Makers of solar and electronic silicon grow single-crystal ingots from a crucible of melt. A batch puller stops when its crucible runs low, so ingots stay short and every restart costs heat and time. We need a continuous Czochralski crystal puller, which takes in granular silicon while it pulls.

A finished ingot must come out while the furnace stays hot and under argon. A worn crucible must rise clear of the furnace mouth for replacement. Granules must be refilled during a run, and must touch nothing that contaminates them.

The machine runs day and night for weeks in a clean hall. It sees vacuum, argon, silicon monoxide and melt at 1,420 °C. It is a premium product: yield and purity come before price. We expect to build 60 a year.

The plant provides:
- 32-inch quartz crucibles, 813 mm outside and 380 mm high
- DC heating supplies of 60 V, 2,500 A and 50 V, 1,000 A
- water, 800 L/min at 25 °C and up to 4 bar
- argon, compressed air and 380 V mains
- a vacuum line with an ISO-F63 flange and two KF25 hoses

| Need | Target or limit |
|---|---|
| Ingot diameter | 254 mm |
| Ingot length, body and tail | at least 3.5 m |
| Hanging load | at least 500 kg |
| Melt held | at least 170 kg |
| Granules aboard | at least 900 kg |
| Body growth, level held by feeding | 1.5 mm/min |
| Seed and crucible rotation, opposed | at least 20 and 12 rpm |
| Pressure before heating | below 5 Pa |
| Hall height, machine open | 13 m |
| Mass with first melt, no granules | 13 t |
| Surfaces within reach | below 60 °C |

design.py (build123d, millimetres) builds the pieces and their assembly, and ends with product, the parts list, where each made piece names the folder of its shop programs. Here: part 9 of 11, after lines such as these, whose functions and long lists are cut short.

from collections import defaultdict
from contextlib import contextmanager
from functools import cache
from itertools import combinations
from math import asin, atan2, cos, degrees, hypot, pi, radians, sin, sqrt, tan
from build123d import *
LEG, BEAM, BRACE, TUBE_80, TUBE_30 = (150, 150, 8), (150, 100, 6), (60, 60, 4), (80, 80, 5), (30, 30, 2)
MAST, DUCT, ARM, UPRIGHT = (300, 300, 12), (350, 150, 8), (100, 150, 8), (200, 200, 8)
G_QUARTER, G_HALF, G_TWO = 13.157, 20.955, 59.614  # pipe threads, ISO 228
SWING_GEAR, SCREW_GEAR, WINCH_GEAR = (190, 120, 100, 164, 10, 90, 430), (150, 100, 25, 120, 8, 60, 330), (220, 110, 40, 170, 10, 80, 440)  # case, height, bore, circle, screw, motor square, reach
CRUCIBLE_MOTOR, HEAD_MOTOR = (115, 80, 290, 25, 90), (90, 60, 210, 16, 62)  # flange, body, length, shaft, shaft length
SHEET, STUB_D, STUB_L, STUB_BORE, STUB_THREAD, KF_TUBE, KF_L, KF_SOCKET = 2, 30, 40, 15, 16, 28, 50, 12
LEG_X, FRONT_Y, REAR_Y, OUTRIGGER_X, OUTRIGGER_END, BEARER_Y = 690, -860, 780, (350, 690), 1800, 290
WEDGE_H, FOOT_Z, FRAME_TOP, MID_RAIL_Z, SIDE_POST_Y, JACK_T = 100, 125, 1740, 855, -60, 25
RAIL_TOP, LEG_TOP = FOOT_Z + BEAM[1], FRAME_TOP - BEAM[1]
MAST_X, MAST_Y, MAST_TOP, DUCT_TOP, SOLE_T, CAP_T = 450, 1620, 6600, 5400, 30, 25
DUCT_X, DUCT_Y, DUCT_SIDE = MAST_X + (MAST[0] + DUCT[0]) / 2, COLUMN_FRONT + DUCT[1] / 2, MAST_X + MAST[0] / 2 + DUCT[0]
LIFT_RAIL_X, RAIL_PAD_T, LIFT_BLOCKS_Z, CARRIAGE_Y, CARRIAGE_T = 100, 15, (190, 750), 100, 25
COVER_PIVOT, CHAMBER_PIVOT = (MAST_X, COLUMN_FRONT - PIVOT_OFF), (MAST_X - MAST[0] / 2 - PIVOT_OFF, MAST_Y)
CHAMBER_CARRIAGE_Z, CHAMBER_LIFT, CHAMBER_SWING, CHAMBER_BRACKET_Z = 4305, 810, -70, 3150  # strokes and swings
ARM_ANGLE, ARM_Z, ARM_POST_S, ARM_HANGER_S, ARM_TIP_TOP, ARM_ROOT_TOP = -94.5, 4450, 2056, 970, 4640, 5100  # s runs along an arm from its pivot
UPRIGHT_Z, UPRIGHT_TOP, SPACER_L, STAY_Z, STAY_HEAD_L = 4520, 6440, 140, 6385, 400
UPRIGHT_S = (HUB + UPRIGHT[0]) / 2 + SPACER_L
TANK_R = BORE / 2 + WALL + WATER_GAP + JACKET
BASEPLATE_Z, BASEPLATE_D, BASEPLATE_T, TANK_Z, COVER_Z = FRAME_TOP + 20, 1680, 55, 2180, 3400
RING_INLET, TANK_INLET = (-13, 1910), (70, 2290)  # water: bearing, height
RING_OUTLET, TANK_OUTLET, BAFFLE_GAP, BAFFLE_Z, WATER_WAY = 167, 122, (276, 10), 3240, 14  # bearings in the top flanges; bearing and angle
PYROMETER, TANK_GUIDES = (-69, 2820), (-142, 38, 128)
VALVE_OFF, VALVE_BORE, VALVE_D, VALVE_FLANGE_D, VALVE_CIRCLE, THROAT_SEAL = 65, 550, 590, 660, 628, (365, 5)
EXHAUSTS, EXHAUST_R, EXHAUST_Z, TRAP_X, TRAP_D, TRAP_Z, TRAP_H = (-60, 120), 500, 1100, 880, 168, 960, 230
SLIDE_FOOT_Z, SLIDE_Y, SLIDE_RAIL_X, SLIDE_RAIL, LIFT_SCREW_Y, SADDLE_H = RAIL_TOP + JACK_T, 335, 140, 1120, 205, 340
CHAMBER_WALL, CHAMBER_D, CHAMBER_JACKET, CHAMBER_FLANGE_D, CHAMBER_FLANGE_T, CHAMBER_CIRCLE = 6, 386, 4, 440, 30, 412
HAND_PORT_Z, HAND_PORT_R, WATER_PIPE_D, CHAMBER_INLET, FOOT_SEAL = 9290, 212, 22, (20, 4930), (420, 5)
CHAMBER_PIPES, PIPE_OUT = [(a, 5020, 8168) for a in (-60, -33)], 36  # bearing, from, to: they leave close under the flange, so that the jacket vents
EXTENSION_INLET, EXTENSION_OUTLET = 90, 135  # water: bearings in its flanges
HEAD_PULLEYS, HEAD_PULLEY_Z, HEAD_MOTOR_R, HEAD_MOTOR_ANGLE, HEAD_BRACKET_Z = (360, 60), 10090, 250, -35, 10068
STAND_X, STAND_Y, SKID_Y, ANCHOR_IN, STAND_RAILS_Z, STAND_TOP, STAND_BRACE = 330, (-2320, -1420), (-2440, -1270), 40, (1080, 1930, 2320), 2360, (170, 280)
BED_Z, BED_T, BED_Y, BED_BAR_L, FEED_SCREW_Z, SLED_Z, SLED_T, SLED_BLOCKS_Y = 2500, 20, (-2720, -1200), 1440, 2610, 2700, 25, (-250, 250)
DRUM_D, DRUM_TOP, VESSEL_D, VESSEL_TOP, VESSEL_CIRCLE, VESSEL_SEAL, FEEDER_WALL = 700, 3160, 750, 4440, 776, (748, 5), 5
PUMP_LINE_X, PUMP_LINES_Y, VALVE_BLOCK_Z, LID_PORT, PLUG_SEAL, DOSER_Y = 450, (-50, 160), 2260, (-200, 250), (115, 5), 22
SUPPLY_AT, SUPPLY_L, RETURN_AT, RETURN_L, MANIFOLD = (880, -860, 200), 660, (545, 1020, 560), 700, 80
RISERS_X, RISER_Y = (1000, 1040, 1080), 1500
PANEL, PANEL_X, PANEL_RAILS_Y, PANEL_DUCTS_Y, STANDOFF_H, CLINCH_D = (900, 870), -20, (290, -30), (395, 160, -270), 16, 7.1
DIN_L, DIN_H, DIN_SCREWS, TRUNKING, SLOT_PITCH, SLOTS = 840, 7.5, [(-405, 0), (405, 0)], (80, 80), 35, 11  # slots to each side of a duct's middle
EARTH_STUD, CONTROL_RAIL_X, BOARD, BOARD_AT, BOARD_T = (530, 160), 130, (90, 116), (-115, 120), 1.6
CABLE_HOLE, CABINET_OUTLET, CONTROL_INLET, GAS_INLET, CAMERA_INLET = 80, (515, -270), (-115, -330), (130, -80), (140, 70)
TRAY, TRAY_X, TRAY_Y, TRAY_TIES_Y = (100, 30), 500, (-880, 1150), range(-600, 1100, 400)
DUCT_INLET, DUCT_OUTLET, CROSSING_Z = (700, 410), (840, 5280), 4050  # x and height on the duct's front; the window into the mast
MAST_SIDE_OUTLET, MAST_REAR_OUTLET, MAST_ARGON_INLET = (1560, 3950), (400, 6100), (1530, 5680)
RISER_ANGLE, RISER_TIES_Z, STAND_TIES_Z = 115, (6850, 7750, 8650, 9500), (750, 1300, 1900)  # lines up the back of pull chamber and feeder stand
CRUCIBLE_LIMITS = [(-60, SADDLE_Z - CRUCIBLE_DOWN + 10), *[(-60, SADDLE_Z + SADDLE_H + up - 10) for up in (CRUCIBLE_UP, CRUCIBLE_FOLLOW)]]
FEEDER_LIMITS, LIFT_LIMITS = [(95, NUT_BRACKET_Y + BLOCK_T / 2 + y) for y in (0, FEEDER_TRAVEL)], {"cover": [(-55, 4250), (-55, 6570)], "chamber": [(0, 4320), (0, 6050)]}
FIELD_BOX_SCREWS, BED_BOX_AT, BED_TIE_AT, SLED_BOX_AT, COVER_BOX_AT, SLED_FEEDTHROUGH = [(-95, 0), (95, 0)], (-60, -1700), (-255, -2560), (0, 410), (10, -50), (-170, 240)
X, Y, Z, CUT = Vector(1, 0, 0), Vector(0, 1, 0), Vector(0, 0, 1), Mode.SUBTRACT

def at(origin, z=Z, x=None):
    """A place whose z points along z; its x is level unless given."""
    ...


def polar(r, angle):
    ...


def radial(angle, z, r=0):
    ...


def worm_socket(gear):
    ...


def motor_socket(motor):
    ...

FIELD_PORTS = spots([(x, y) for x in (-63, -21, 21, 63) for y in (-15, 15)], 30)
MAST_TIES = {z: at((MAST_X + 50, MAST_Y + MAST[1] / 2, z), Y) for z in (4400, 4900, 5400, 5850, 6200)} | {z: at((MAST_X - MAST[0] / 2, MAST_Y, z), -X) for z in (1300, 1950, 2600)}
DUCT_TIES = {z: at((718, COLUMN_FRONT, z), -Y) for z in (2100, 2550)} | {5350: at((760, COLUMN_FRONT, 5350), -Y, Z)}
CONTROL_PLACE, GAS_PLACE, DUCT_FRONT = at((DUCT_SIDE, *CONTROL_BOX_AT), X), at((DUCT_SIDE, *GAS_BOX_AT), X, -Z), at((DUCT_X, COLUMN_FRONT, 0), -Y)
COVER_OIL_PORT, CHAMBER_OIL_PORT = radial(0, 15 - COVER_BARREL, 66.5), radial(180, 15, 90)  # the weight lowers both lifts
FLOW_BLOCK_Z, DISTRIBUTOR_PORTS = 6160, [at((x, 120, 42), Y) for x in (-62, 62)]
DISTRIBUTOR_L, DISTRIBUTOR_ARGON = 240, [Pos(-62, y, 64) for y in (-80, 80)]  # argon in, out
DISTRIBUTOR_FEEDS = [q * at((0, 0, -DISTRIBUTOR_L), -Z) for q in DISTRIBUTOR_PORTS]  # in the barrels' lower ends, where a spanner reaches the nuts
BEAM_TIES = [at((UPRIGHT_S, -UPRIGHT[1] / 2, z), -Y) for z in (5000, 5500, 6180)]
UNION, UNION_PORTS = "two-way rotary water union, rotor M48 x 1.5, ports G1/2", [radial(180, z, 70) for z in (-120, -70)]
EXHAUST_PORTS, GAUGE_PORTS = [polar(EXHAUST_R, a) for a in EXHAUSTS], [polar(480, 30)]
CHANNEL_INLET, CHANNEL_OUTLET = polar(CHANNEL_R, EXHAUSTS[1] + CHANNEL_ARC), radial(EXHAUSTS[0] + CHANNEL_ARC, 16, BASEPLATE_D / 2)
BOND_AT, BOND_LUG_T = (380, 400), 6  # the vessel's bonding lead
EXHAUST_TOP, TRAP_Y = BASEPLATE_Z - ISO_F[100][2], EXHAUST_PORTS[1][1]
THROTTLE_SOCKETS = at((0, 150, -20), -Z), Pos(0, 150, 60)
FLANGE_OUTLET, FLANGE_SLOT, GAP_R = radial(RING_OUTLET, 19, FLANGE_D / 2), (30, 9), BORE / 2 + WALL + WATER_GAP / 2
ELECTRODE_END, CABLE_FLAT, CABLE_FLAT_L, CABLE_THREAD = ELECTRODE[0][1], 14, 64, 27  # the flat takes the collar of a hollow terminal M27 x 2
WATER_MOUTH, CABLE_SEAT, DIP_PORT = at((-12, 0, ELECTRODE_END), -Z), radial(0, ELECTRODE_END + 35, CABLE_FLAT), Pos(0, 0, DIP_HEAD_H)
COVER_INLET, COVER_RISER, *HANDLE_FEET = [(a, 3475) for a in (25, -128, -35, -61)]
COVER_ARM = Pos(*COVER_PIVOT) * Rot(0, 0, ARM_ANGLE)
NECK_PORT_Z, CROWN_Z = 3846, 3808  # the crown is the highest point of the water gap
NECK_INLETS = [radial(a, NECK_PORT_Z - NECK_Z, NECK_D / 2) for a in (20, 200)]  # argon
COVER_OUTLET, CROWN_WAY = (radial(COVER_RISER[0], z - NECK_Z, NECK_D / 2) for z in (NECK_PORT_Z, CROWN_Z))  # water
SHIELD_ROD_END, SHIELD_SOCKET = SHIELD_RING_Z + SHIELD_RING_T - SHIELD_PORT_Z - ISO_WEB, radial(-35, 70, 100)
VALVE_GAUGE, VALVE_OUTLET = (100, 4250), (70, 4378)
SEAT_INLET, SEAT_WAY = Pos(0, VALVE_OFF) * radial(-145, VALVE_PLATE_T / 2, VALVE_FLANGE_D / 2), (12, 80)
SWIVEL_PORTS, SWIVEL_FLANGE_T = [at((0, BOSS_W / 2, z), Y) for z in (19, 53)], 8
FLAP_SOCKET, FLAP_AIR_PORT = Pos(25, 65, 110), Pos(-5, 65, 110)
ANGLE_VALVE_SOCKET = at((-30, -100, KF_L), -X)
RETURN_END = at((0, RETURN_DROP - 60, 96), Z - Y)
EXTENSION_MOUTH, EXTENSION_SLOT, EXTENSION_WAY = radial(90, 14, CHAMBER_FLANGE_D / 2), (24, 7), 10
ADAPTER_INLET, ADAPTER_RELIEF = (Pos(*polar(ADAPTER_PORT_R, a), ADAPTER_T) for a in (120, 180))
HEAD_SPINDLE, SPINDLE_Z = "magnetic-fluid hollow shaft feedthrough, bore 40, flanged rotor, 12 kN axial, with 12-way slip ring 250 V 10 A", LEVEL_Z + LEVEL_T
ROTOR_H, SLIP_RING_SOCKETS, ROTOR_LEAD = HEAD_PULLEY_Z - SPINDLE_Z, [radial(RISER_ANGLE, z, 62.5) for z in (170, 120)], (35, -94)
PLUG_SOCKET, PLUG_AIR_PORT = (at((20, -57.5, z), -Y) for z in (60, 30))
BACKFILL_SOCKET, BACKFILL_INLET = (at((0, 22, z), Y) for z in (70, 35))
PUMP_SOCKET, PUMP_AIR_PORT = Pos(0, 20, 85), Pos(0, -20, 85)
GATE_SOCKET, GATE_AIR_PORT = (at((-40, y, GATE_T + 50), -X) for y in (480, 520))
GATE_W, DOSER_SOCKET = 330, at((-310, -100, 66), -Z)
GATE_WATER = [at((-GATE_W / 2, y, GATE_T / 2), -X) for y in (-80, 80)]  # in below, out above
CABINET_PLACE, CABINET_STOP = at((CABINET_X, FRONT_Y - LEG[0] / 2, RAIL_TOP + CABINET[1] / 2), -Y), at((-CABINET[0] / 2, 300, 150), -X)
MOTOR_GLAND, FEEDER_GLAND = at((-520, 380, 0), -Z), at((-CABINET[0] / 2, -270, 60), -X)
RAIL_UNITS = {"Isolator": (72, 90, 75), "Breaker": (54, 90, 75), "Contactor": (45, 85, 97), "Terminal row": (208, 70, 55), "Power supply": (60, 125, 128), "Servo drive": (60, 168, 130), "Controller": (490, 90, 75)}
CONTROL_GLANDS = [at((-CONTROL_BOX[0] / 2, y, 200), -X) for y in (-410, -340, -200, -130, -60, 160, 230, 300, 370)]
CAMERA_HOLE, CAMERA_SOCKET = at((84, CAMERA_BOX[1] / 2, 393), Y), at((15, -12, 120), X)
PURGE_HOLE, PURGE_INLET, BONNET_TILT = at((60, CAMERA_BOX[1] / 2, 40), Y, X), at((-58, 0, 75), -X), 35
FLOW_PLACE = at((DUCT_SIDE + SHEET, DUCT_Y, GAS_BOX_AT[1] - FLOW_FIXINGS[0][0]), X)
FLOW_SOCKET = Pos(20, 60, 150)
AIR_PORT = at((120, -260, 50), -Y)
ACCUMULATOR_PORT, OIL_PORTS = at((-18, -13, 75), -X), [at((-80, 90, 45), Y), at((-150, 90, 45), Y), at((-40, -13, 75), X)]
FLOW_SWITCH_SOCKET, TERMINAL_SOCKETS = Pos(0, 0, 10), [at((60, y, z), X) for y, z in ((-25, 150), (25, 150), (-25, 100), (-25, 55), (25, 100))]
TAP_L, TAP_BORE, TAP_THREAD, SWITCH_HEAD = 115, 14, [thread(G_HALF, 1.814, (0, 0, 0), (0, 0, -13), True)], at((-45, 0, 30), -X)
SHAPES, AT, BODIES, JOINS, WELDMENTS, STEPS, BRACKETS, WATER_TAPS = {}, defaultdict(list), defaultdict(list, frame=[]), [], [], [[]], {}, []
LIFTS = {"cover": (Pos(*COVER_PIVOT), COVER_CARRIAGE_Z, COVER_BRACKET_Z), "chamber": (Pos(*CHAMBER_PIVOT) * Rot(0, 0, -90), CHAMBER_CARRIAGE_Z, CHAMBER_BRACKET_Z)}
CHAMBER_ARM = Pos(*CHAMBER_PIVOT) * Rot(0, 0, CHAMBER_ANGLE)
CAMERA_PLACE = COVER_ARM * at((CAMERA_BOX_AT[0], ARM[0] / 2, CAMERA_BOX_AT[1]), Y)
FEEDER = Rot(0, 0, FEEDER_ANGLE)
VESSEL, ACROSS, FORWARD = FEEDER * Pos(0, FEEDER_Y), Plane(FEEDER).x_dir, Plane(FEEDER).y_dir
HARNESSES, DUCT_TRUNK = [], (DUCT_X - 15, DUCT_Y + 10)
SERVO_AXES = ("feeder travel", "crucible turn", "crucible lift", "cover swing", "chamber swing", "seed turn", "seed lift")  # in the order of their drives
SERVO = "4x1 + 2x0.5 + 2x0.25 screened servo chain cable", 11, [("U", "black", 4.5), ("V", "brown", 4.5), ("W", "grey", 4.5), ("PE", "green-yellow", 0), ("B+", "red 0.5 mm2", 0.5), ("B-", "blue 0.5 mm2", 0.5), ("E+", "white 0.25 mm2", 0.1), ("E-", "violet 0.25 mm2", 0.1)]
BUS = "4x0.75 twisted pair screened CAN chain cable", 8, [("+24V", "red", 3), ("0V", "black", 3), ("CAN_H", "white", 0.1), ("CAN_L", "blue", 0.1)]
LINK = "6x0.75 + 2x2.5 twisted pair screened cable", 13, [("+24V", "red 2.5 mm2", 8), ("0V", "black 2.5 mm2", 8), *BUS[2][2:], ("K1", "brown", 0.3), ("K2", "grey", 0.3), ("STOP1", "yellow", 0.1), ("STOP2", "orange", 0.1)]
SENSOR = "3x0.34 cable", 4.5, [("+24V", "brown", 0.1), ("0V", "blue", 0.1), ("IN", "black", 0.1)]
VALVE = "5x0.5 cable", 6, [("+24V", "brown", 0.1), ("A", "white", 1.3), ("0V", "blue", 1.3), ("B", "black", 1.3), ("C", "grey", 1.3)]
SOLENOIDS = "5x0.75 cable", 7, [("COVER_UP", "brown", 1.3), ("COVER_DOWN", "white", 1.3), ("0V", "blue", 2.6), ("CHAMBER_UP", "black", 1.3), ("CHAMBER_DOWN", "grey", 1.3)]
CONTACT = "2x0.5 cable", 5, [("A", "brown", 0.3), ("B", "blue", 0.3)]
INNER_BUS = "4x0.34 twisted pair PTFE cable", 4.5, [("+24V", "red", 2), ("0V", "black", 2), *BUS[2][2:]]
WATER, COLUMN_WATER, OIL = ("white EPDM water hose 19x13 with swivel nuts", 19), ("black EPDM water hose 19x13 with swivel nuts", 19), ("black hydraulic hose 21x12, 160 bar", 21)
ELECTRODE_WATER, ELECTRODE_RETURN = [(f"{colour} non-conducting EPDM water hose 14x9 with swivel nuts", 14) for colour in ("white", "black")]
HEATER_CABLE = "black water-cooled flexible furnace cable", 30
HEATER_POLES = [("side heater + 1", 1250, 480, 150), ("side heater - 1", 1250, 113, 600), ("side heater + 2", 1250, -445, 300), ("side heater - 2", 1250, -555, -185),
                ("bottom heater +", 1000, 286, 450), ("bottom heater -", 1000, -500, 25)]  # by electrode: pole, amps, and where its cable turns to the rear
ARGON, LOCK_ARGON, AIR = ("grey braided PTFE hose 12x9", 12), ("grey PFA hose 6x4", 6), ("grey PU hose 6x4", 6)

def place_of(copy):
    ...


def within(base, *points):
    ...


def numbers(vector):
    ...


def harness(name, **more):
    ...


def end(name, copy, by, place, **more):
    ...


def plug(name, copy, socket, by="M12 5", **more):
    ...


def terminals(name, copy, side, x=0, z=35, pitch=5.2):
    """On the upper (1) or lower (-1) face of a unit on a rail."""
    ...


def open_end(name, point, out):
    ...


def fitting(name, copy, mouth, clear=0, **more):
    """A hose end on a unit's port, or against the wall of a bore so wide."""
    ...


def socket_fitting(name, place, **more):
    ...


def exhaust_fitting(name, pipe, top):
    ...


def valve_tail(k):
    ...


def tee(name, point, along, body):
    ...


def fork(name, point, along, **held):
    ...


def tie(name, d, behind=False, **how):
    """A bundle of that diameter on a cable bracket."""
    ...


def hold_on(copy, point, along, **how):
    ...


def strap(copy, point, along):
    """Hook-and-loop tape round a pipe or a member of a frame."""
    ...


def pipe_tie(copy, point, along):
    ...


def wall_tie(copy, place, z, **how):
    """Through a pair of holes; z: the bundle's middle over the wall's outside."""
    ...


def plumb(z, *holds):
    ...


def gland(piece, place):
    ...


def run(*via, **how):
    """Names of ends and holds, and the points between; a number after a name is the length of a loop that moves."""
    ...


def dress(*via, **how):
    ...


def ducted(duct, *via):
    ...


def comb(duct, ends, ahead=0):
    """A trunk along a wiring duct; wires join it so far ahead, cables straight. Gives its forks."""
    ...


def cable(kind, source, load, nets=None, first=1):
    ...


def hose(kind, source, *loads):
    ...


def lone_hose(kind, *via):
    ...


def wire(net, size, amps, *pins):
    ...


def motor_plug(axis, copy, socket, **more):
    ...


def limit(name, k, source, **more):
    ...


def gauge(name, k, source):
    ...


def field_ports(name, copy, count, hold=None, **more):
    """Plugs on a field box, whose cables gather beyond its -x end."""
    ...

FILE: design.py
def wire_base():
    z, low = STANDOFF_H + 3 + TRUNKING[1] / 2, PANEL_DUCTS_Y[2]
    drives = [end("drive of " + axis, f"Servo drive-{k}", "pluggable 5.08 8", at((0, -RAIL_UNITS["Servo drive"][1] / 2, 100), -Y, X), keyed="coding pins") for k, axis in enumerate(SERVO_AXES, 1)]
    row = [terminals("X2 " + name, "Terminal row-2", -1, *spot) for name, *spot in (("feeder", -35, 25), ("crucible down", -35, 45), ("crucible shut", 35, 45), ("crucible up", 58, 45), ("throttle", 82, 45), ("link", 70, 25))]
    left, *_, right = comb("Wiring duct-3", drives + row).values()
    outlet = run(left, *within(CABINET_PLACE, (-540, low, z), (-540, 100, 90), (-520, 380, 95)), gland("Cable gland", CABINET_PLACE * MOTOR_GLAND))
    run(outlet, 1100, (-330, -680, 700), motor_plug("crucible turn", "Crucible motor case-1", motor_socket(CRUCIBLE_MOTOR)))
    ties = [hold_on("Cable tray-1", (TRAY_X, y, RAIL_TOP + SHEET + 19), Y, tie="Cable tray-1") for y in TRAY_TIES_Y]
    entry = fork("Grommet-1", *within(CABINET_PLACE, (*CABINET_OUTLET, SHEET / 2)), Y, by="Grommet-1")
    run(right, *within(CABINET_PLACE, (400, low, z + 10), (450, low, z + 45), (CABINET_OUTLET[0], low, z + 45)), entry, *within(CABINET_PLACE, (*CABINET_OUTLET, -70)), (TRAY_X, -720, 250), *ties, cover="ties")
    run(ties[2], (TRAY_X, 330, 300), (600, 583, 340), (TRAP_X, 583, 400), plug("throttle", "Throttle valve-1", THROTTLE_SOCKETS[0]))
    cable(BUS, "X2 throttle", "throttle")
    run(ties[2], (TRAY_X, 290, 275), (450, 420, 305), tie("slide foot", 16), (-270, 420, 300), (-270, 327, 500), tie("slide low", 16), tie("slide high", 16))
    run("slide high", 385, (-270, 327, 1330), (-360, 314, 1450), motor_plug("crucible lift", "Screw drive motor-1", worm_socket(SCREW_GEAR), exit=numbers(-Z)))
    dress("slide foot", (20, 420, 310), (-20, 455, 335), (-60, 455, 350), limit("crucible down", 1, "X2 crucible down"))
    dress("slide high", (-270, 330, 1420), (-240, 368, 1470), (-150, 372, 1470), (-110, 455, 1470), (-60, 455, 1470), limit("crucible up", 2, "X2 crucible up"))
    back, z = [strap("Slide upright-1", (20, SLIDE_Y + CARRIAGE_T + 3, v), Z) for v in (520, 820)], CRUCIBLE_LIMITS[2][1]
    dress("slide foot", (20, 420, 310), (20, 365, 420), *back, (20, 365, z - 70), (20, 455, z), (-60, 455, z), limit("crucible shut", 3, "X2 crucible shut"))
    leg, beam = [strap("Base leg-2", (LEG_X - LEG[0] / 2 - 3, -800, height), Z) for height in (600, 1100, 1550)], strap("Top cross beam-1", (400, -800, FRAME_TOP + 3), X)
    pyrometer = end("pyrometer", "Pyrometer-1", "lead", Pos(0, 0, 25))
    run(ties[0], (TRAY_X + 20, -690, 290), (612, -800, 480), *leg, (590, -770, 1620), (560, -770, 1760), beam, *within(Rot(0, 0, PYROMETER[0]), (855, 20, 1760), (850, 0, 1850), (775, 0, 2250), (815, 0, PYROMETER[1])), pyrometer)
    cable(("3x0.34 white screened cable", *SENSOR[1:]), "PLC pyrometer", pyrometer)
    return left, ties[-1]


def board_plug(k, z):
    """The point z over the box's back from which it is reached, and its name."""
    HARNESSES[-1]["ends"][f"J{k}"] = {"board": "Interlock board-1", "ref": f"J{k}", "keyed": "coding pins", "fitted_in_place": True}
    return *within(CONTROL_PLACE, (-78, BOARD_AT[1] + 16 * (3 - k), z)), f"J{k}"


def wire_heater_control():
    harness("Heater control")
    outlet, both = CONTROL_PLACE * CONTROL_GLANDS[-1], fork("both", *within(CONTROL_PLACE, (-78, 370, 200)), Y)
    dress(both, *board_plug(5, 200))
    run(terminals("PLC heaters", "Controller-1", 1, 6.5 * SLOT_PITCH, 55, 3.5), *within(CONTROL_PLACE, (20, 385, 100), (20, 372, 200)), both)
    dress(both, gland("Cable gland", outlet), open_end("heater supply", *within(outlet, (0, 0, 50)), Y))
    cable(CONTACT, "J5", "heater supply", ["ENABLE_A", "ENABLE_B"])
    cable(("2x0.5 twisted pair screened cable", 6, CONTACT[2]), "PLC heaters", "heater supply", ["CAN_H", "CAN_L"], first=3)

def wire_control_box():
    names = ("link", "cover", "chamber", "argon", "oil valves", "beacon", "cover down", "cover up", "chamber down", "chamber up", "board", "stop", "pyrometer")
    forks = comb("Wiring duct-4", [terminals("PLC " + name, "Controller-1", 1, (min(slot, 4) + 0.5) * SLOT_PITCH, 33 + 22 * (slot > 4), 3.5) for slot, name in enumerate(names, -7)])
    dress(forks[1], *within(CONTROL_PLACE, (0, 0, 80), (0, 0, 130), (-78, 0, 130)), fork("board", *within(CONTROL_PLACE, (-78, 50, 90)), Z))
    for k in range(1, 5):
        dress("board", *board_plug(k, 90))
    for k, (net, colour) in enumerate((("+24V", "red"), ("0V", "black"), ("RUN", "white"), ("FLOW_OK", "yellow")), 1):
        wire(net, "0.75 mm2 " + colour, 0.2, f"PLC board.{k}", f"J1.{k}")
        wire(f"column stop {k}", "0.75 mm2 yellow", 0.1, f"PLC stop.{k}", f"column stop.{k}")
    dress(forks[-2], *within(CONTROL_PLACE, (0, -380, 56), (0, -380, 160)), end("column stop", "Stop button-2", "ferrule", at((0, 0, -30), -Z), pitch=4))
    cable(LINK, "X2 link", "PLC link")
    return forks[-2]


def duct_level(z):
    return fork(f"duct {z}", (*DUCT_TRUNK, z), Z)


def wire_duct(tray, box):
    duct, (x, y) = "Service duct-1", DUCT_TRUNK
    behind = lambda copy, up=0: (place_of(copy).position.X, y + 20, place_of(copy).position.Z + up)
    run(tray, (TRAY_X, 1130, 250), (DUCT_INLET[0] - 30, 1300, 370), (DUCT_INLET[0] - 30, 1450, 370), (x - 50, y, 460), duct_level(680), cover="ties")
    ducted(duct, *map(duct_level, (680, 2600, 2880, 3400, 3700, 3900)))
    for z, name, copy, back, kind, source, nets in ((680, "oil valves", "Oil valve block-1", 0, SOLENOIDS, "PLC oil valves", None), (3400, "beacon", "Beacon-1", 0, CONTACT, "PLC beacon", None),
                                                    (2880, "flow 1", "Flow meter-1", -13, CONTACT, "J2", ["SWITCHES", "FLOW1"]), (3700, "flow 2", "Flow meter-2", -13, CONTACT, "J3", ["SWITCHES", "FLOW2"])):
        cable(kind, source, ducted(duct, duct_level(z), behind(copy), end(name, copy, "ferrule", at((0, 0, back), -Z), pitch=3.5 if kind is SOLENOIDS else 2.5, after=copy)), nets)
    for z, k, side, up in ((2600, 1, "out", -170), (2880, 1, "in", 170), (3400, 2, "out", -170), (4200, 2, "in", 170)):
        ducted(duct, duct_level(z), behind(f"Flow meter-{k}", up), fitting(f"meter {k} {side}", f"Flow meter-{k}", at((0, up, -11), -Z), after=f"Flow meter-{k}"))
    run(duct_level(2600), *within(CONTROL_PLACE, (*CONTROL_INLET, x - DUCT_SIDE + 40), (*CONTROL_INLET, 150), (0, -240, 170), (0, -160, 70)), box, cover="ties")
    run(duct_level(3700), 590, (x + 20, y, 3790), *within(FLOW_PLACE * FLOW_SOCKET, (-10, -230, 25)), plug("argon", "Flow controller-1", FLOW_SOCKET, exit=numbers(-Z)))
    cable(BUS, "PLC argon", "argon")
    front = [wall_tie(duct, DUCT_TIES[z], 6.5) for z in (2100, 2550)]
    branch = run(fitting("air", "Air regulator-1", AIR_PORT), (1020, 1430, 1990), tee("cover air", (900, 1440, 1975), -X, "frame"))
    run(branch, (718, 1460, 1946), *front, (735, 1455, 2800), (740, 1520, 2900), (x + 40, y, 3050), duct_level(3400))
    ducted(duct, duct_level(3900), duct_level(4200), (x, y, 4900), (DUCT_OUTLET[0], y + 35, 5150), (DUCT_OUTLET[0], y + 35, 5295), (DUCT_OUTLET[0] + 10, 1410, 5295), tie("cover anchor", 42))
    run("cover anchor", 2050, (890, 1280, 4230), motor_plug("cover swing", "Swing drive motor-1", worm_socket(SWING_GEAR), exit=numbers(-Z)))
    run(argon_port("throat argon", 1), (RISERS_X[1], 1380, 5447), (900, 1380, 5280), (867, 1415, 5150), "cover anchor")


def argon_port(name, k):
    return fitting(name, "Argon block-1", at((RISERS_X[k] - DUCT_X, -DUCT[1] / 2, 35), -Y), G_HALF)


def wire_mast():
    y = DUCT_TRUNK[1]
    ties = [wall_tie("Mast-1", MAST_TIES[z], -MAST[2] - d / 2) for z, d in ((4400, 25), (4900, 25), (5400, 25), (5850, 17), (6200, 10))]
    ducted("Service duct-1", duct_level(3900), (*DUCT_TRUNK, CROSSING_Z), fork("crossing", (600, y, CROSSING_Z), X))
    run("crossing", (430, y, CROSSING_Z - 20), (300, *MAST_SIDE_OUTLET), (235, 1520, 3900), (250, 1470, 3810), tie("chamber anchor", 42), cover="braid")
    run("crossing", (480, y, CROSSING_Z), (MAST_X + 50, 1740, 4250), *ties, cover="sleeve")
    for k, (start, way, name, (lift, x, z)) in enumerate(zip(("crossing", ties[4], "crossing", ties[3]), ((500, y, CROSSING_Z), (500, 1750, 6260), (500, y, CROSSING_Z), (500, 1740, 5920)), ("down", "up") * 2, [(lift, *spot) for lift in LIFTS for spot in LIFT_LIMITS[lift]]), 4):
        run(start, way, (MAST_X + x, MAST_Y, z), limit(f"{lift} {name}", k, f"PLC {lift} {name}", after="@column"))
    run(ties[3], (500, 1740, 5920), (430, 1620, 6020), (MAST_X - 50, MAST_Y + 20, 6120), (388, 1820, 6120), tie("swing anchor", 11))
    run("swing anchor", 1350, (150, 1930, 5020), motor_plug("chamber swing", "Swing drive motor-2", worm_socket(SWING_GEAR), exit=numbers(-Z)))
    run(argon_port("chamber argon", 0), (RISERS_X[0], 1390, 5447), (900, 1440, 5390), (820, 1460, 5355), wall_tie("Service duct-1", DUCT_TIES[5350], 6.5, after="@column"), (660, 1450, 5350), (670, 1455, 5560), (680, *MAST_ARGON_INLET), (490, *MAST_ARGON_INLET), (500, 1740, 5550), ties[2])
    run("chamber anchor", 2000, (160, 1330, 3220), tie("beam foot", 42), cover="braid")
    low, hoses, top = (wall_tie("Chamber beam-1", CHAMBER_ARM * place, -UPRIGHT[2] - d / 2) for place, d in zip(BEAM_TIES, (43, 43, 24)))
    run("beam foot", *plumb(4750, "beam foot"), low, hoses, top, cover="braid")
    block = place_of("Chamber flow switch-1")
    for name, port in zip(("chamber in", "chamber out"), DISTRIBUTOR_FEEDS):
        run(hoses, *plumb(5600, hoses), *within(block * port, (0, 0, 190)), fitting(name, "Chamber flow switch-1", port, G_HALF, after="Chamber flow switch-1"))
    run(hoses, *plumb(5590, hoses), *within(block * DISTRIBUTOR_ARGON[0], (50, -200, 85), (0, 0, 85)), fitting("distributor argon", "Chamber flow switch-1", DISTRIBUTOR_ARGON[0], after="Chamber flow switch-1"))
    for k, (name, source, kind, nets) in enumerate((("seed turn", "drive of seed turn", SERVO, None), ("seed lift", "drive of seed lift", SERVO, None), ("head bus", "PLC chamber", BUS, None), ("flow 3", "J4", CONTACT, ["SWITCHES", "FLOW3"]))):
        lead = at((0, 9 * k - 12, 0), -Z)
        cable(kind, source, run(top, *within(CHAMBER_ARM, (UPRIGHT_S, -75, 6250)), *within(place_of("Chamber terminal box-1") * lead, (0, 0, 80)), end(name, "Chamber terminal box-1", "ferrule", lead, pitch=2.5, after="Chamber terminal box-1")), nets)


def wire_cover():
    bus, front, rear, flap, camera, vacuum = field_ports("cover box", "Field box-2", 6, after="Field box-2")
    run("cover anchor", 1900, *plumb(4120, "cover anchor", tie("arm root", 40)), "arm root", cover="braid")
    run("arm root", *within(COVER_ARM, (426, -100, 4590), (600, -100, 4590), (700, -100, 4476)), tie("arm middle", 40), cover="braid")
    run("arm middle", 1040, *within(COVER_ARM, (1000, -100, 4476), (1120, -70, 4330)), *within(CAMERA_PLACE, (*CAMERA_INLET, -85), (*CAMERA_INLET, 120), (0, 50, 170)), "cover box", cover="sleeve")
    run("cover box", *within(CAMERA_PLACE, (0, 40, 200), (162, 45, 130)), plug("camera", "Camera-1", CAMERA_SOCKET))
    outlet = run("cover box", *within(CAMERA_PLACE, (0, 20, 190)), gland("Mains gland", place_of("Mains gland-4")))
    run(outlet, 1400, (850, -110, 3950), (790, -130, 3680), (680, -400, 3620), (490, -610, 3710), (400, -620, 3880), plug("front shield lift", "Shield lift case-1", SHIELD_SOCKET), cover="conduit 14")
    hanger = run("arm middle", *within(COVER_ARM, (ARM_HANGER_S - 20, -100, 4470), (ARM_HANGER_S, -62, 4320)), strap("Arm hanger-2", *within(COVER_ARM, (ARM_HANGER_S, -57, 4220)), Z), cover="braid")
    run(hanger, (312, 298, 4080), (350, 450, 4000), (760, 470, 3760), (*polar(860, COVER_INLET[0]), COVER_INLET[1]), socket_fitting("cover in", radial(*COVER_INLET, TANK_R)))
    run("arm middle", *within(COVER_ARM, (1050, -95, 4476)), *within(place_of("Flap swivel-1") * SWIVEL_PORTS[1], (0, 0, 200)), fitting("cover out", "Flap swivel-1", SWIVEL_PORTS[1], G_HALF, after="Flap swivel-1"))
    argon = run(hanger, (312, 298, 4080), (*polar(500, 54), 3980), (*polar(490, 56), NECK_PORT_Z), tee("argon tee", (*polar(400, 56), NECK_PORT_Z), (*polar(1, 56), 0), "cover"))
    inlets = [fitting(f"throat {k}", "Cover neck-1", inlet * Pos(0, 0, -STUB_THREAD), G_HALF, after="@cover with shield") for k, inlet in enumerate(NECK_INLETS, 1)]
    run(argon, (*polar(330, 55), NECK_PORT_Z), (*polar(310, 22), NECK_PORT_Z), inlets[0])
    run(argon, *[(*polar(300, a), 3830) for a in (58, 90, 125, 160, 198)], inlets[1])
    behind = run(hanger, (312, 298, 4050), (140, 410, 3980), tie("valve", 16), (-165, 390, 3980), fork("rear shield", (-200, 550, 4019), (-0.6, 0.8, 0)), cover="sleeve")
    run(behind, (-260, 630, 4019), (-342, 620, 4019), plug("rear shield lift", "Shield lift case-2", SHIELD_SOCKET))
    run(behind, (-90, 570, VALVE_GAUGE[1]), gauge("chamber gauge", 2, vacuum))
    beside = run(behind, (-300, 660, 4060), (-470, 560, 4060), fork("flap side", (-520, 300, 4045), Y))
    run(beside, (-520, 200, 4037), plug("flap", "Flap actuator case-1", FLAP_SOCKET))
    run(beside, (-500, 230, 4037), fitting("flap air", "Flap actuator case-1", FLAP_AIR_PORT))
    run("arm middle", *within(COVER_ARM, (980, -100, 4470), (1060, -90, 4380), (1085, 0, 4335)), *within(place_of("Purge valve-1") * PURGE_INLET, (0, 0, 70)), fitting("camera air", "Purge valve-1", PURGE_INLET))
    for kind, source, load in ((BUS, "PLC cover", bus), (BUS, front, "front shield lift"), (BUS, rear, "rear shield lift"), (BUS, camera, "camera"), (VALVE, flap, "flap")):
        cable(kind, source, load)
    hose(AIR, "cover air", "air", "flap air", "camera air")
    hose(ARGON, argon, "throat argon", *inlets)
    hose(ARGON, "chamber argon", "distributor argon")


def wire_feeder(cabinet):
    outer, z, y = -STAND_X - TUBE_80[0] / 2 - 11, STAND_TOP - TUBE_80[0] - 11, BED_BOX_AT[1]
    front, rear = strap("Stand long rail-3", *within(FEEDER, (-STAND_X, y, z)), ACROSS), strap("Stand long rail-3", *within(FEEDER, (outer + 2, -2080, z + 50)), FORWARD)
    under = wall_tie("Feeder bed-1", FEEDER * at((*BED_TIE_AT, BED_Z), -Z), 8.5)
    branch = run(front, fork("bed branch", *within(FEEDER, (-470, y, z)), FORWARD))
    bus, onward, back, docked, gate, doser = field_ports("bed box", "Field box-3", 6, front)
    leg = [strap("Stand leg-4", point, Z) for point in within(FEEDER, *[(-345, STAND_Y[1] + TUBE_80[0] / 2 + 11, height) for height in STAND_TIES_Z[:2]], (outer, STAND_Y[1], STAND_TIES_Z[2]))]
    run(cabinet, gland("Mains gland", CABINET_PLACE * FEEDER_GLAND), (-820, -995, 415), (-813, -1154, 580), *leg[:2], *within(FEEDER, (outer - 5, -1365, 1600)), leg[2], *within(FEEDER, (outer - 5, -1420, 2020), (-470, -1560, z - 40)),
        branch, *within(FEEDER, (-460, -1870, z + 40)), rear, *within(FEEDER, (-395, -2230, z + 55), (-385, -2350, 2430), (-265, -2460, 2490)), under, cover="sleeve")
    run(under, 420, *within(FEEDER, (-260, -2650, 2488), (-360, -2770, 2480)), motor_plug("feeder travel", "Screw drive motor-2", worm_socket(SCREW_GEAR), exit=numbers(-Z)))
    for k, start, way, name, source, spot in zip((8, 9), (under, rear), ([(-255, -2630, 2480)], [(outer, -2140, z + 50), (outer, -2140, 2420)]), ("feeder back", "feeder docked"), (back, docked), FEEDER_LIMITS):
        run(start, *within(FEEDER, *way, (-200, spot[1], 2410), (*spot, 2380)), limit(name, k, source))
    side = run(branch, *within(FEEDER, (-450, -1500, z + 10), (-420, -1244, 2350)), tie("bed front", 16), *within(FEEDER, (-420, -1244, 2750), (-380, -1070, 2900)), fork("gate side", *within(FEEDER, (-380, -1070, 3020)), Z))
    run(side, *within(place_of("Dopant doser-1") * DOSER_SOCKET, (0, 0, 120)), plug("doser", "Dopant doser-1", DOSER_SOCKET))
    high = run(side, *within(FEEDER, (-385, -1050, 3200)), fork("gate top", *within(FEEDER, (-260, -950, 3470)), ACROSS))
    run(high, *within(FEEDER, (-170, -934, 3510)), plug("gate", "Feed gate actuator-1", GATE_SOCKET))
    run(high, *within(FEEDER, (-150, -934, 3550)), fitting("gate air", "Feed gate actuator-1", GATE_AIR_PORT))
    run(branch, *within(FEEDER, (-450, -1760, 2520)), tie("bed side", 14))
    run("bed side", 650, *within(FEEDER, (-430, -2330, 2520), (-430, -2330, 2723)), tie("sled", 14), cover="braid")
    air = run(leg[0], *within(FEEDER, (-345, -1369, 680)), tee("air tee", *within(FEEDER, (-400, -1360, 560)), Z, "frame"))
    plant = lambda name, x: fitting(name, "Stand leg-4", place_of("Stand leg-4").inverse() * FEEDER * Pos(x, STAND_Y[1] + TUBE_80[0] / 2 + 4, 330))
    run(air, plant("plant air", -345))
    run(leg[0], *within(FEEDER, (-345, -1369, 690), (-315, -1360, 560)), plant("plant argon", -315))
    sled, distributor = wire_sled()
    hose(LOCK_ARGON, "plant argon", "lock argon")
    hose(AIR, air, "plant air", "gate air", distributor)
    for kind, source, load in ((BUS, "X2 feeder", bus), (BUS, onward, sled), (BUS, doser, "doser"), (VALVE, gate, "gate")):
        cable(kind, source, load)


def wire_sled():
    bus, hopper, vacuum, *valves, vent = field_ports("sled box", "Field box-4", 7, after="Field box-4")
    run("sled", *within(VESSEL, (-430, SLED_BOX_AT[1], 2723), (-280, SLED_BOX_AT[1], 2860)), "sled box")
    cable(BUS, hopper, run("sled box", *within(VESSEL, (-230, 450, 2820), (-225, 440, 2600), (*SLED_FEEDTHROUGH, 2580)), plug("hopper", "Feedthrough-2", Pos(0, 0, 10), after="Feedthrough-2")))
    shell_ties = [strap("Feeder shell-1", *within(VESSEL, (*polar(VESSEL_D / 2 + 3, 129), z)), Z) for z in (3300, 4200)]
    run("sled box", *within(VESSEL, (-245, 320, 3050)), *shell_ties, *within(VESSEL, (-270, 335, 4400), (-260, 325, 4700), (*LID_PORT, 4700)), gauge("feeder gauge", 3, vacuum))
    side = run("sled box", *within(VESSEL, (-170, 480, 2780), (300, 480, 2750), (450, 250, 2790), (450, 38, 2760)), pipe_tie("Drum pump line-1", *within(VESSEL, (PUMP_LINE_X, 38, 2660)), Z), cover="sleeve")
    air = run(side, *within(VESSEL, (PUMP_LINE_X, 40, 2610)), tee("air distributor", *within(VESSEL, (490, 60, 2550)), Z, "feeder"))
    x, y = PUMP_LINE_X - 25, PUMP_LINES_Y[0] + 18
    riser = [pipe_tie("Lock pump line-1", *within(VESSEL, (x, y, z)), Z) for z in range(2950, 6200, 620)]
    run(side, *within(VESSEL, (440, 50, 2570), (405, 20, 2540), (408, y - 10, 2600), (412, y - 5, 2870)), *riser)
    for name, source, copy, sockets_on_it, start, way in (("drum valve", valves[0], "Pump valve-2", (PUMP_SOCKET, PUMP_AIR_PORT), side, [(450, 50, 2590), (450, 400, 2400), (450, 420, 2300)]),
                                                          ("lock valve", valves[1], "Pump valve-1", (PUMP_SOCKET, PUMP_AIR_PORT), side, [(440, 50, 2580), (405, 20, 2480), (410, -280, 2400), (450, -310, 2300)]),
                                                          ("lock plug", valves[2], "Plug cylinder-1", (PLUG_SOCKET, PLUG_AIR_PORT), riser[-1], [(x - 15, y, 6150), (370, -100, 6205), (130, -170, 6220)])):
        near = run(start, *within(VESSEL, *way[:-1]), fork("at " + name, *within(VESSEL, way[-1]), Z))
        ends = plug(name, copy, sockets_on_it[0], after=copy), fitting(name + " air", copy, sockets_on_it[1], after=copy)
        for last, socket in zip(ends, sockets_on_it):
            run(near, *within(place_of(copy) * socket, (0, 0, 105)), last)
        cable(VALVE, source, ends[0])
        hose(AIR, air, ends[1])
    near = run(side, *within(VESSEL, (PUMP_LINE_X, 38, 2600), (520, -10, 2540)), fork("at lock vent", *within(place_of("Lock vent valve-1"), (0, 190, 52)), Z))
    run(near, *within(place_of("Lock vent valve-1") * BACKFILL_SOCKET, (0, 0, 90)), plug("lock vent", "Lock vent valve-1", BACKFILL_SOCKET))
    run(near, *within(place_of("Lock vent valve-1") * BACKFILL_INLET, (0, 0, 70)), fitting("lock argon", "Lock vent valve-1", BACKFILL_INLET))
    cable(BUS, vent, "lock vent")
    return bus, air


def plumb_base():
    """Five circuits: crucible shaft with exhausts and baseplate, lower ring with feed gate, tank, cover with valve and flap, and pull chamber."""
    outer, supply = LEG_X + LEG[0] / 2, fork("supply", (860, -660, 520), X)
    for k in range(1, 6):
        run(valve_tail(k), *within(place_of(f"Water valve-{k}"), (0, 0, 205), (160, 0, 205)), supply)
    anchor = run(supply, (560, -580, 380), (330, -600, 300), (150, -765, 200), strap("Cross rail-1", (0, -765, 200), X), (-450, -755, 215), (-610, -720, 275), tie("union anchor", 39), cover="sleeve")
    for name, port, y in zip(("union in", "union out"), UNION_PORTS, (130, 170)):
        run(anchor, 1400, (-700, y, 330), fitting(name, "Union case-1", port * Pos(0, 0, -STUB_THREAD), STUB_BORE))
    rail = run(supply, (outer + 25, -300, 600), strap("Side rail-3", (outer + 20, -300, MID_RAIL_Z), Z), cover="sleeve")
    run(rail, (outer + 24, -300, 1020), (620, -560, 1280), (420, -603, 1374), exhaust_fitting("exhaust in", 0, 0))
    beam = run(rail, strap("Top side beam-2", (outer + 10, -300, LEG_TOP + 10), Z))
    run(beam, (outer + 30, -300, 1720), (outer + 75, -280, 1800), (*polar(860, RING_INLET[0]), RING_INLET[1]), socket_fitting("ring in", radial(*RING_INLET, TANK_R)))
    returns = run(supply, (600, -480, 330), (583, -60, 260), (590, 180, 250), strap("Side rail-2", (630, 420, RAIL_TOP + 21), Y), (583, 660, 250), (583, 910, 255), (750, 1000, 340), fork("returns", (770, 1220, 430), Y), cover="sleeve")
    run(returns, (725, 1400, 440), (730, DUCT_TRUNK[1], 470), duct_level(680), cover="sleeve")
    back = run(returns, (700, 1130, 420), (490, 1100, 560), (420, 900, 1200), strap("Top cross beam-2", (400, REAR_Y + BEAM[0] / 2 + 20, LEG_TOP + 30), Z), cover="sleeve")
    run(back, (*polar(870, TANK_INLET[0]), TANK_INLET[1]), socket_fitting("tank in", radial(*TANK_INLET, TANK_R)))
    run(back, (*polar(790, 85), 2250), (*polar(780, TANK_OUTLET - 5), 2950), *within(place_of("Grooved tank flange-2") * FLANGE_OUTLET, (0, -170, 115), (0, 0, 115)), fitting("tank out", "Grooved tank flange-2", FLANGE_OUTLET, G_HALF))
    for k in (13, 14, 15):
        x = HARNESSES[-1]["ends"][valve_tail(k)]["at"][0]
        run(returns, (x, 1190, 680), (x, 1180, 810), (x, RETURN_AT[1], 810), f"valve {k}")
    for source, load in (("valve 1", "union in"), ("union out", "exhaust in"), ("valve 2", "ring in")):
        hose(WATER, source, load)
    for source, load in (("valve 3", "tank in"), ("tank out", "meter 1 in"), ("meter 1 out", "valve 13"), ("valve 4", "cover in"), ("cover out", "meter 2 in"), ("meter 2 out", "valve 14"), ("valve 5", "chamber in"), ("chamber out", "valve 15")):
        hose(COLUMN_WATER, source, load)
    return returns


def wire_flow_switches(returns):
    """Those of the shaft, the lower ring and the three heater circuits lie in series with the tank's."""
    turns = [(place * SWITCH_HEAD * Pos(0, 0, 70)).position for place in AT["Return flow switch"]]
    (x1, y0, z0), (x2, y2, z2) = turns[1:3]
    heads = [end(f"return switch {k}", f"Return flow switch-{k}", "ferrule", SWITCH_HEAD, pitch=3.5) for k in range(1, len(turns) + 1)]
    rear, front = fork("rear switches", (x1 + 50, y0 + 30, z0 - 40), Z), fork("front switches", (x2 - 70, y2, z2), X)
    dress(returns, rear, (x1 + 50, y0 + 30, z0), strap("Return manifold-1", (x1 + 50, RETURN_AT[1], RETURN_AT[2] + MANIFOLD / 2 + 3), Y), (x1 + 50, y2, z2 - 40), front)
    for start, turn, head in zip((rear, rear, front, front, front), turns, heads):
        dress(start, turn, head)
    for head, before in zip(heads, ["flow 1", *heads]):
        cable(CONTACT, head, before, [f"to {head}", f"from {head}"], first=3)


def lay_single_lines():
    harness("Baseplate water")
    lone_hose(WATER, exhaust_fitting("front exhaust", 0, 1), (250, -650, 1722), (220, -660, 1550), (*CHANNEL_INLET, 1550), socket_fitting("baseplate", Pos(*CHANNEL_INLET, BASEPLATE_Z)))
    harness("Rear exhaust water")
    lone_hose(COLUMN_WATER, fitting("baseplate", "Baseplate-1", CHANNEL_OUTLET, G_HALF), (0, 960, 1776), (-130, 960, 1500), (-250, 720, 1374), exhaust_fitting("rear exhaust", 1, 0))
    harness("Baseplate return")
    lone_hose(COLUMN_WATER, exhaust_fitting("out", 1, 1), (-100, 583, 1722), (0, 640, 1520), (500, 780, 1490), (598, 800, 1340), strap("Base leg-4", (605, 800, 1200), Z), (600, 830, 1050), (625, RETURN_AT[1], 900), valve_tail(11))
    harness("Gate water")
    z, lying = LEG_TOP + BEAM[1] / 2, TANK_R + WATER[1] / 2 + 1
    inlet, outlet = (within(place_of("Feed gate body-1") * port, (0, 0, 120))[0] for port in GATE_WATER)
    lone_hose(WATER, fitting("ring", "Grooved tank flange-1", FLANGE_OUTLET, G_HALF), *within(place_of("Grooved tank flange-1") * FLANGE_OUTLET, (0, 0, 120)), (*polar(860, RING_OUTLET + 15), 2230), (*polar(760, 208), 2400),
              strap("Tank jacket-1", (*polar(lying, 210), 2600), Z), (*polar(760, 212), 2830), inlet, fitting("gate", "Feed gate body-1", GATE_WATER[0]))
    harness("Gate return")
    lone_hose(COLUMN_WATER, fitting("gate", "Feed gate body-1", GATE_WATER[1]), outlet, (*polar(780, 212), 3110), strap("Tank jacket-1", (*polar(lying, 195), 3110), (*polar(1, 105), 0)), (*polar(750, 175), 3080),
              (*polar(750, 159), 2850), strap("Tank jacket-1", (*polar(lying, 158), 2550), Z), (*polar(810, 158), TANK_Z), (-840, 330, z + 30), strap("Top side beam-1", (-775, 560, z), Y), (-778, REAR_Y, z - 30),
              *[strap("Base leg-3", (-775, REAR_Y, height), Z) for height in (1300, 600)], (-780, 830, 330), (-720, 900, 260), *[strap("Cross rail-3", (x, 835, RAIL_TOP + 10), X) for x in (-400, 100)], (330, 850, 250), (420, 930, 800), (600, 960, 900), (725, RETURN_AT[1], 900), valve_tail(12))
    harness("Valve water")
    seat = place_of("Valve seat plate-1") * SEAT_INLET
    lone_hose(WATER, fitting("cover", "Cover neck-1", COVER_OUTLET * Pos(0, 0, -STUB_THREAD), G_HALF, after="@cover with shield"), (*polar(460, COVER_RISER[0]), NECK_PORT_Z), *within(seat, (0, 0, 150)), fitting("valve", "Valve seat plate-1", SEAT_INLET, G_HALF))
    harness("Flap water")
    valve = Pos(0, VALVE_OFF) * radial(*VALVE_OUTLET, VALVE_D / 2)
    lone_hose(COLUMN_WATER, socket_fitting("valve", valve), *within(valve, (0, 0, 135), (0, -180, 135)), strap("Valve jacket-1", *within(Pos(0, VALVE_OFF), (*polar(VALVE_D / 2 + 11, 42), VALVE_OUTLET[1] - 180)), (*polar(1, 132), 0)),
              *within(place_of("Flap swivel-1") * SWIVEL_PORTS[0], (0, 0, 185)), fitting("flap", "Flap swivel-1", SWIVEL_PORTS[0], G_HALF, after="Flap swivel-1"))
    block = lambda k: fitting("block", "Oil valve block-1", OIL_PORTS[k])
    harness("Cover lift oil")
    lone_hose(OIL, block(0), (575, 1425, 800), (637, 1280, 1075), (637, COVER_PIVOT[1], 1375), fitting("cylinder", "Cover cylinder-1", COVER_OIL_PORT, G_HALF))
    harness("Chamber lift oil")
    lone_hose(OIL, block(1), (505, 1425, 790), (270, 1430, 950), (285, MAST_Y, 1150), *[wall_tie("Mast-1", MAST_TIES[height], 11) for height in (1300, 1950, 2600)], (270, 1640, 2760), (120, 1830, 3000), (CHAMBER_PIVOT[0], 1830, CHAMBER_BRACKET_Z + 15),
              fitting("cylinder", "Chamber cylinder-1", CHAMBER_OIL_PORT))
    harness("Accumulator oil")
    lone_hose(OIL, block(2), fitting("accumulator", "Accumulator-1", ACCUMULATOR_PORT))
    harness("Furnace gauge")
    controller = plug("throttle", "Throttle valve-1", THROTTLE_SOCKETS[1])
    run(controller, (TRAP_X, 583, 1050), (720, 470, 1170), strap("Rear exhaust pipe-1", (600, TRAP_Y, EXHAUST_Z + 57), X), (470, 410, 1170), (*GAUGE_PORTS[0], 1450), gauge("furnace gauge", 1, controller))


def feed_heaters():
    """A cable from each electrode to the rectifier's side of the base. Each of three water circuits goes in at an electrode, out along its cable,
    over a hose at the rectifier into the cable of the other pole, and back through that electrode to a flow switch."""
    (kind, d), outer = HEATER_CABLE, LEG_X + LEG[0] / 2 + 8
    z, onward = LEG_TOP - d / 2 - 0.5, (X - 2 * Y).normalized()
    harness("Heaters")
    for k, (pole, amps, x, y) in enumerate(HEATER_POLES, 1):
        terminal = fitting(f"electrode {k}", f"Electrode-{k}", CABLE_SEAT * Pos(0, 0, -CABLE_FLAT - 2), WATER_WAY + 1, amps=amps)
        run(terminal, (x, y, z - 8), strap("Top cross beam-2", (x, REAR_Y, z), Y), (x, REAR_Y + 100, z), open_end(pole, (x - 50, REAR_Y + 200, z), onward))
        HARNESSES[-1]["cables"].append({"kind": kind, "d": d, "from": pole, "to": terminal, "amps": amps})
    harness("Vessel bond")
    (x, y), z = BOND_AT, LEG_TOP - 8.5
    run(end("vessel", "Baseplate-1", "ring M12", at((x, y + 13, 0), Y, -Z)), (x, y + 90, BASEPLATE_Z - 20), (x, y + 230, z - 5), strap("Top cross beam-2", (x, REAR_Y, z), Y), (x, REAR_Y + 100, z), open_end("rectifier", (x - 50, REAR_Y + 200, z), onward))
    wire("PE", "95 mm2 green-yellow", 0, "vessel.1", "rectifier.1")
    harness("Electrode water")
    nipple = lambda k: fitting(f"electrode {k}", f"Dip tube-{k}", DIP_PORT, G_QUARTER)
    under = lambda k: within(place_of(f"Dip tube-{k}") * DIP_PORT, (0, 0, 130))[0]
    high, low = (strap("Top cross beam-1", (-120, FRONT_Y + BEAM[0] / 2 + 8, height), X) for height in (1700, 1665))
    rear = strap("Top cross beam-2", (-150, REAR_Y, LEG_TOP - 8), X)
    for valve, k, way in ((8, 1, [(outer, -700, 620), (560, -600, 720), (540, -400, 1150), (440, -250, 1400)]),
                          (9, 4, [(outer, -710, 670), (560, -660, 760), (400, -660, 1100), (70, -740, 1480), (20, -770, 1665), low, (-300, -760, 1665), (-240, -560, 1490)]),
                          (10, 6, [(outer, -735, 750), (570, -715, 790), (430, -710, 1130), (115, -750, 1500), (60, -770, 1700), high, (-360, -760, 1700), (-340, -400, 1470)])):
        x, y, z = HARNESSES[-1]["ends"][valve_tail(valve)]["at"]
        lone_hose(ELECTRODE_WATER, f"valve {valve}", (x, y - 80, z), (outer - 15, y - 80, z), strap("Base leg-2", (outer, FRONT_Y - 30, z), Y), *way, under(k), nipple(k))
    for k, valve, y, way in ((5, 16, 725, [(300, 340, 1400), (420, 570, 1320), (outer, 610, 1270)]),
                             (2, 17, 765, [(200, 590, 1400), (outer, 640, 1340)]),
                             (3, 18, 805, [(-500, 300, 1490), (-400, 760, 1560), rear, (100, 760, 1565), (550, 670, 1560), (outer + 12, 665, 1450)])):
        x, _, z = HARNESSES[-1]["ends"][valve_tail(valve)]["at"]
        lone_hose(ELECTRODE_RETURN, nipple(k), under(k), *way, strap("Base leg-4", (outer, y, 1100), Z), (x - 30, 750, 750), (x, 750, z), f"valve {valve}")

def wire_pull_chamber():
    harness("Pull chamber")
    back, turn, block = Rot(0, 0, RISER_ANGLE), Rot(0, 0, HEAD_MOTOR_ANGLE), "Chamber flow switch-1"
    around = lambda r, z, *bearings: [(*polar(r, a), z) for a in bearings]
    sources = [plug(name, "Chamber terminal box-1", socket, by) for name, by, socket in zip(("drive of seed turn", "drive of seed lift", "bus", "valve bus", "switch"), ["M23 8"] * 2 + ["M12 5"] * 3, TERMINAL_SOCKETS)]
    for source, socket in zip(sources[:4], TERMINAL_SOCKETS):
        run(source, *within(place_of("Chamber terminal box-1") * socket, (0, 0, 125)), *within(CHAMBER_ARM, (585, -27, 6490)), tie("stay", 42))
    for name, port, way in (("water in", DISTRIBUTOR_PORTS[0], [(372, 142, 6490)]), ("water out", DISTRIBUTOR_PORTS[1], [(248, 145, 6500), (420, 130, 6500)]), ("argon", DISTRIBUTOR_ARGON[1], [(372, 229, 6240), (420, 180, 6470)])):
        run(fitting(name, block, port, G_HALF * (name != "argon"), after=block), *within(CHAMBER_ARM, *way, (540, -20, 6485)), "stay")
    ties = [tie(f"riser {z}", d, True) for z, d in zip(RISER_TIES_Z, (42, 42, 36, 26))]
    middle = run("stay", *within(CHAMBER_ARM, (900, -27, 6485)), pipe_tie("Stay tube-1", *within(CHAMBER_ARM, (1200, 0, STAY_Z + 44)), Plane(CHAMBER_ARM).x_dir), *within(CHAMBER_ARM, (1290, -10, STAY_Z + 50)), *within(back, (255, 15, 6490)), fork("riser", *plumb(6620, ties[0]), Z), cover="white sleeve")
    run(middle, *ties, cover="white sleeve")
    low = run(middle, *[strap("Chamber jacket-1", *within(back, (CHAMBER_D / 2 + 20, 0, z)), Z) for z in (5950, 5300)])
    run(low, *around(240, 5060, RISER_ANGLE), *around(300, 4960, 70), *around(340, CHAMBER_INLET[1], 40, CHAMBER_INLET[0]), socket_fitting("chamber in", radial(*CHAMBER_INLET, CHAMBER_D / 2)))
    pipes = run(low, *around(235, 5100, RISER_ANGLE), *around(270, 4850, 85), *around(275, 4780, 50, 25), tee("pipe tee", *around(285, 4770, 5), (*polar(1, 95), 0), "chamber"))
    for k, (angle, _, _) in enumerate(CHAMBER_PIPES, 1):
        hose(WATER, pipes, run(pipes, *around(310, 4770, -12), *around(350, 4790, angle + 5), *around(350, 4895, angle), fitting(f"pipe {k}", f"Return pipe-{k}", RETURN_END, WATER_PIPE_D - 4)))
    run(ties[1], *around(245, 7900, RISER_ANGLE - 5), *around(295, 8020, EXTENSION_INLET + 8), *within(place_of("Grooved chamber flange-1") * EXTENSION_MOUTH, (0, 120, 130), (0, 0, 130)),
        fitting("extension in", "Grooved chamber flange-1", EXTENSION_MOUTH, G_HALF))
    run(ties[2], strap("Extension jacket-1", *around(CHAMBER_D / 2 + WATER[1] / 2 + 1, 9100, EXTENSION_OUTLET), Z), *within(place_of("Grooved chamber flange-2") * EXTENSION_MOUTH, (0, -170, 110), (0, 0, 110)),
        fitting("extension out", "Grooved chamber flange-2", EXTENSION_MOUTH, G_HALF))
    run(ties[-1], *within(back, (255, 0, SPINDLE_Z + 170)), motor_plug("seed lift", "Head seal case-1", SLIP_RING_SOCKETS[0]))
    run(ties[-1], *within(back, (240, 10, SPINDLE_Z + 120)), plug("slip ring", "Head seal case-1", SLIP_RING_SOCKETS[1]))
    run(ties[-1], *within(back, (250, 10, 9700)), *around(215, 9735, 85, 55, 25), *within(turn, (HEAD_MOTOR_R, 85, 9740)), motor_plug("seed turn", "Head motor case-1", motor_socket(HEAD_MOTOR), exit=numbers(-Z)))
    run(ties[-1], *around(250, 9770, 120), *around(135, 9770, 120), fitting("adapter", "Adapter base-1", ADAPTER_INLET, G_HALF, after="Adapter base-1"))
    run("switch", *within(CHAMBER_ARM, (460, 25, 6552), (450, 190, 6520), (UPRIGHT_S, 210, 6300), (UPRIGHT_S, 210, FLOW_BLOCK_Z)), plug("flow 3", block, FLOW_SWITCH_SOCKET))
    run(low, *around(225, 5150, RISER_ANGLE + 3), *around(340, 4800, 128), *within(place_of("Chamber pump valve-1") * ANGLE_VALVE_SOCKET, (0, 0, 130)), plug("pump valve", "Chamber pump valve-1", ANGLE_VALVE_SOCKET))
    cable(BUS, "valve bus", "pump valve")
    cable(BUS, "bus", "slip ring")
    cable(CONTACT, "switch", "flow 3", ["SWITCHES", "FLOW3"])
    for kind, source, load in ((WATER, "water in", "chamber in"), (WATER, pipes, "extension in"), (WATER, "extension out", "water out"), (ARGON, "argon", "adapter")):
        hose(kind, source, load)


def wire_head():
    x, y = ROTOR_LEAD
    rotor = lambda name, off: end(name, "Head seal rotor-1", "lead", Pos(x + off, y, ROTOR_H - 2))
    harness("Winch")
    run(rotor("drive of seed lift", -4.5), (x - 4.5, y, 10458), (-200, y - 4, 10458), (-330, -80, 10430), (-450, 10, 10420), (-560, -30, 10470), motor_plug("seed lift", "Winch drive case-1", worm_socket(WINCH_GEAR), exit=numbers(Y)))
    harness("Head bus")
    cable(BUS, "slip ring", run(rotor("slip ring", 5.5), (x + 5.5, y, 10260), (140, -190, 10380), (205, -180, 10400), *within(place_of("Cable gland-2"), (0, 0, 45), (0, 0, -15)), (205, 23, 10403), plug("head box", "Field box-1", FIELD_PORTS[6], after="Field box-1")))
    harness("Cell link")
    cable(INNER_BUS, "head box", dress(plug("head box", "Field box-1", FIELD_PORTS[2], after="Field box-1"), (240, 23, 10319), (240, 62, 10410), plug("feedthrough", "Feedthrough-1", Pos(0, 0, 10), after="Field box-1")))
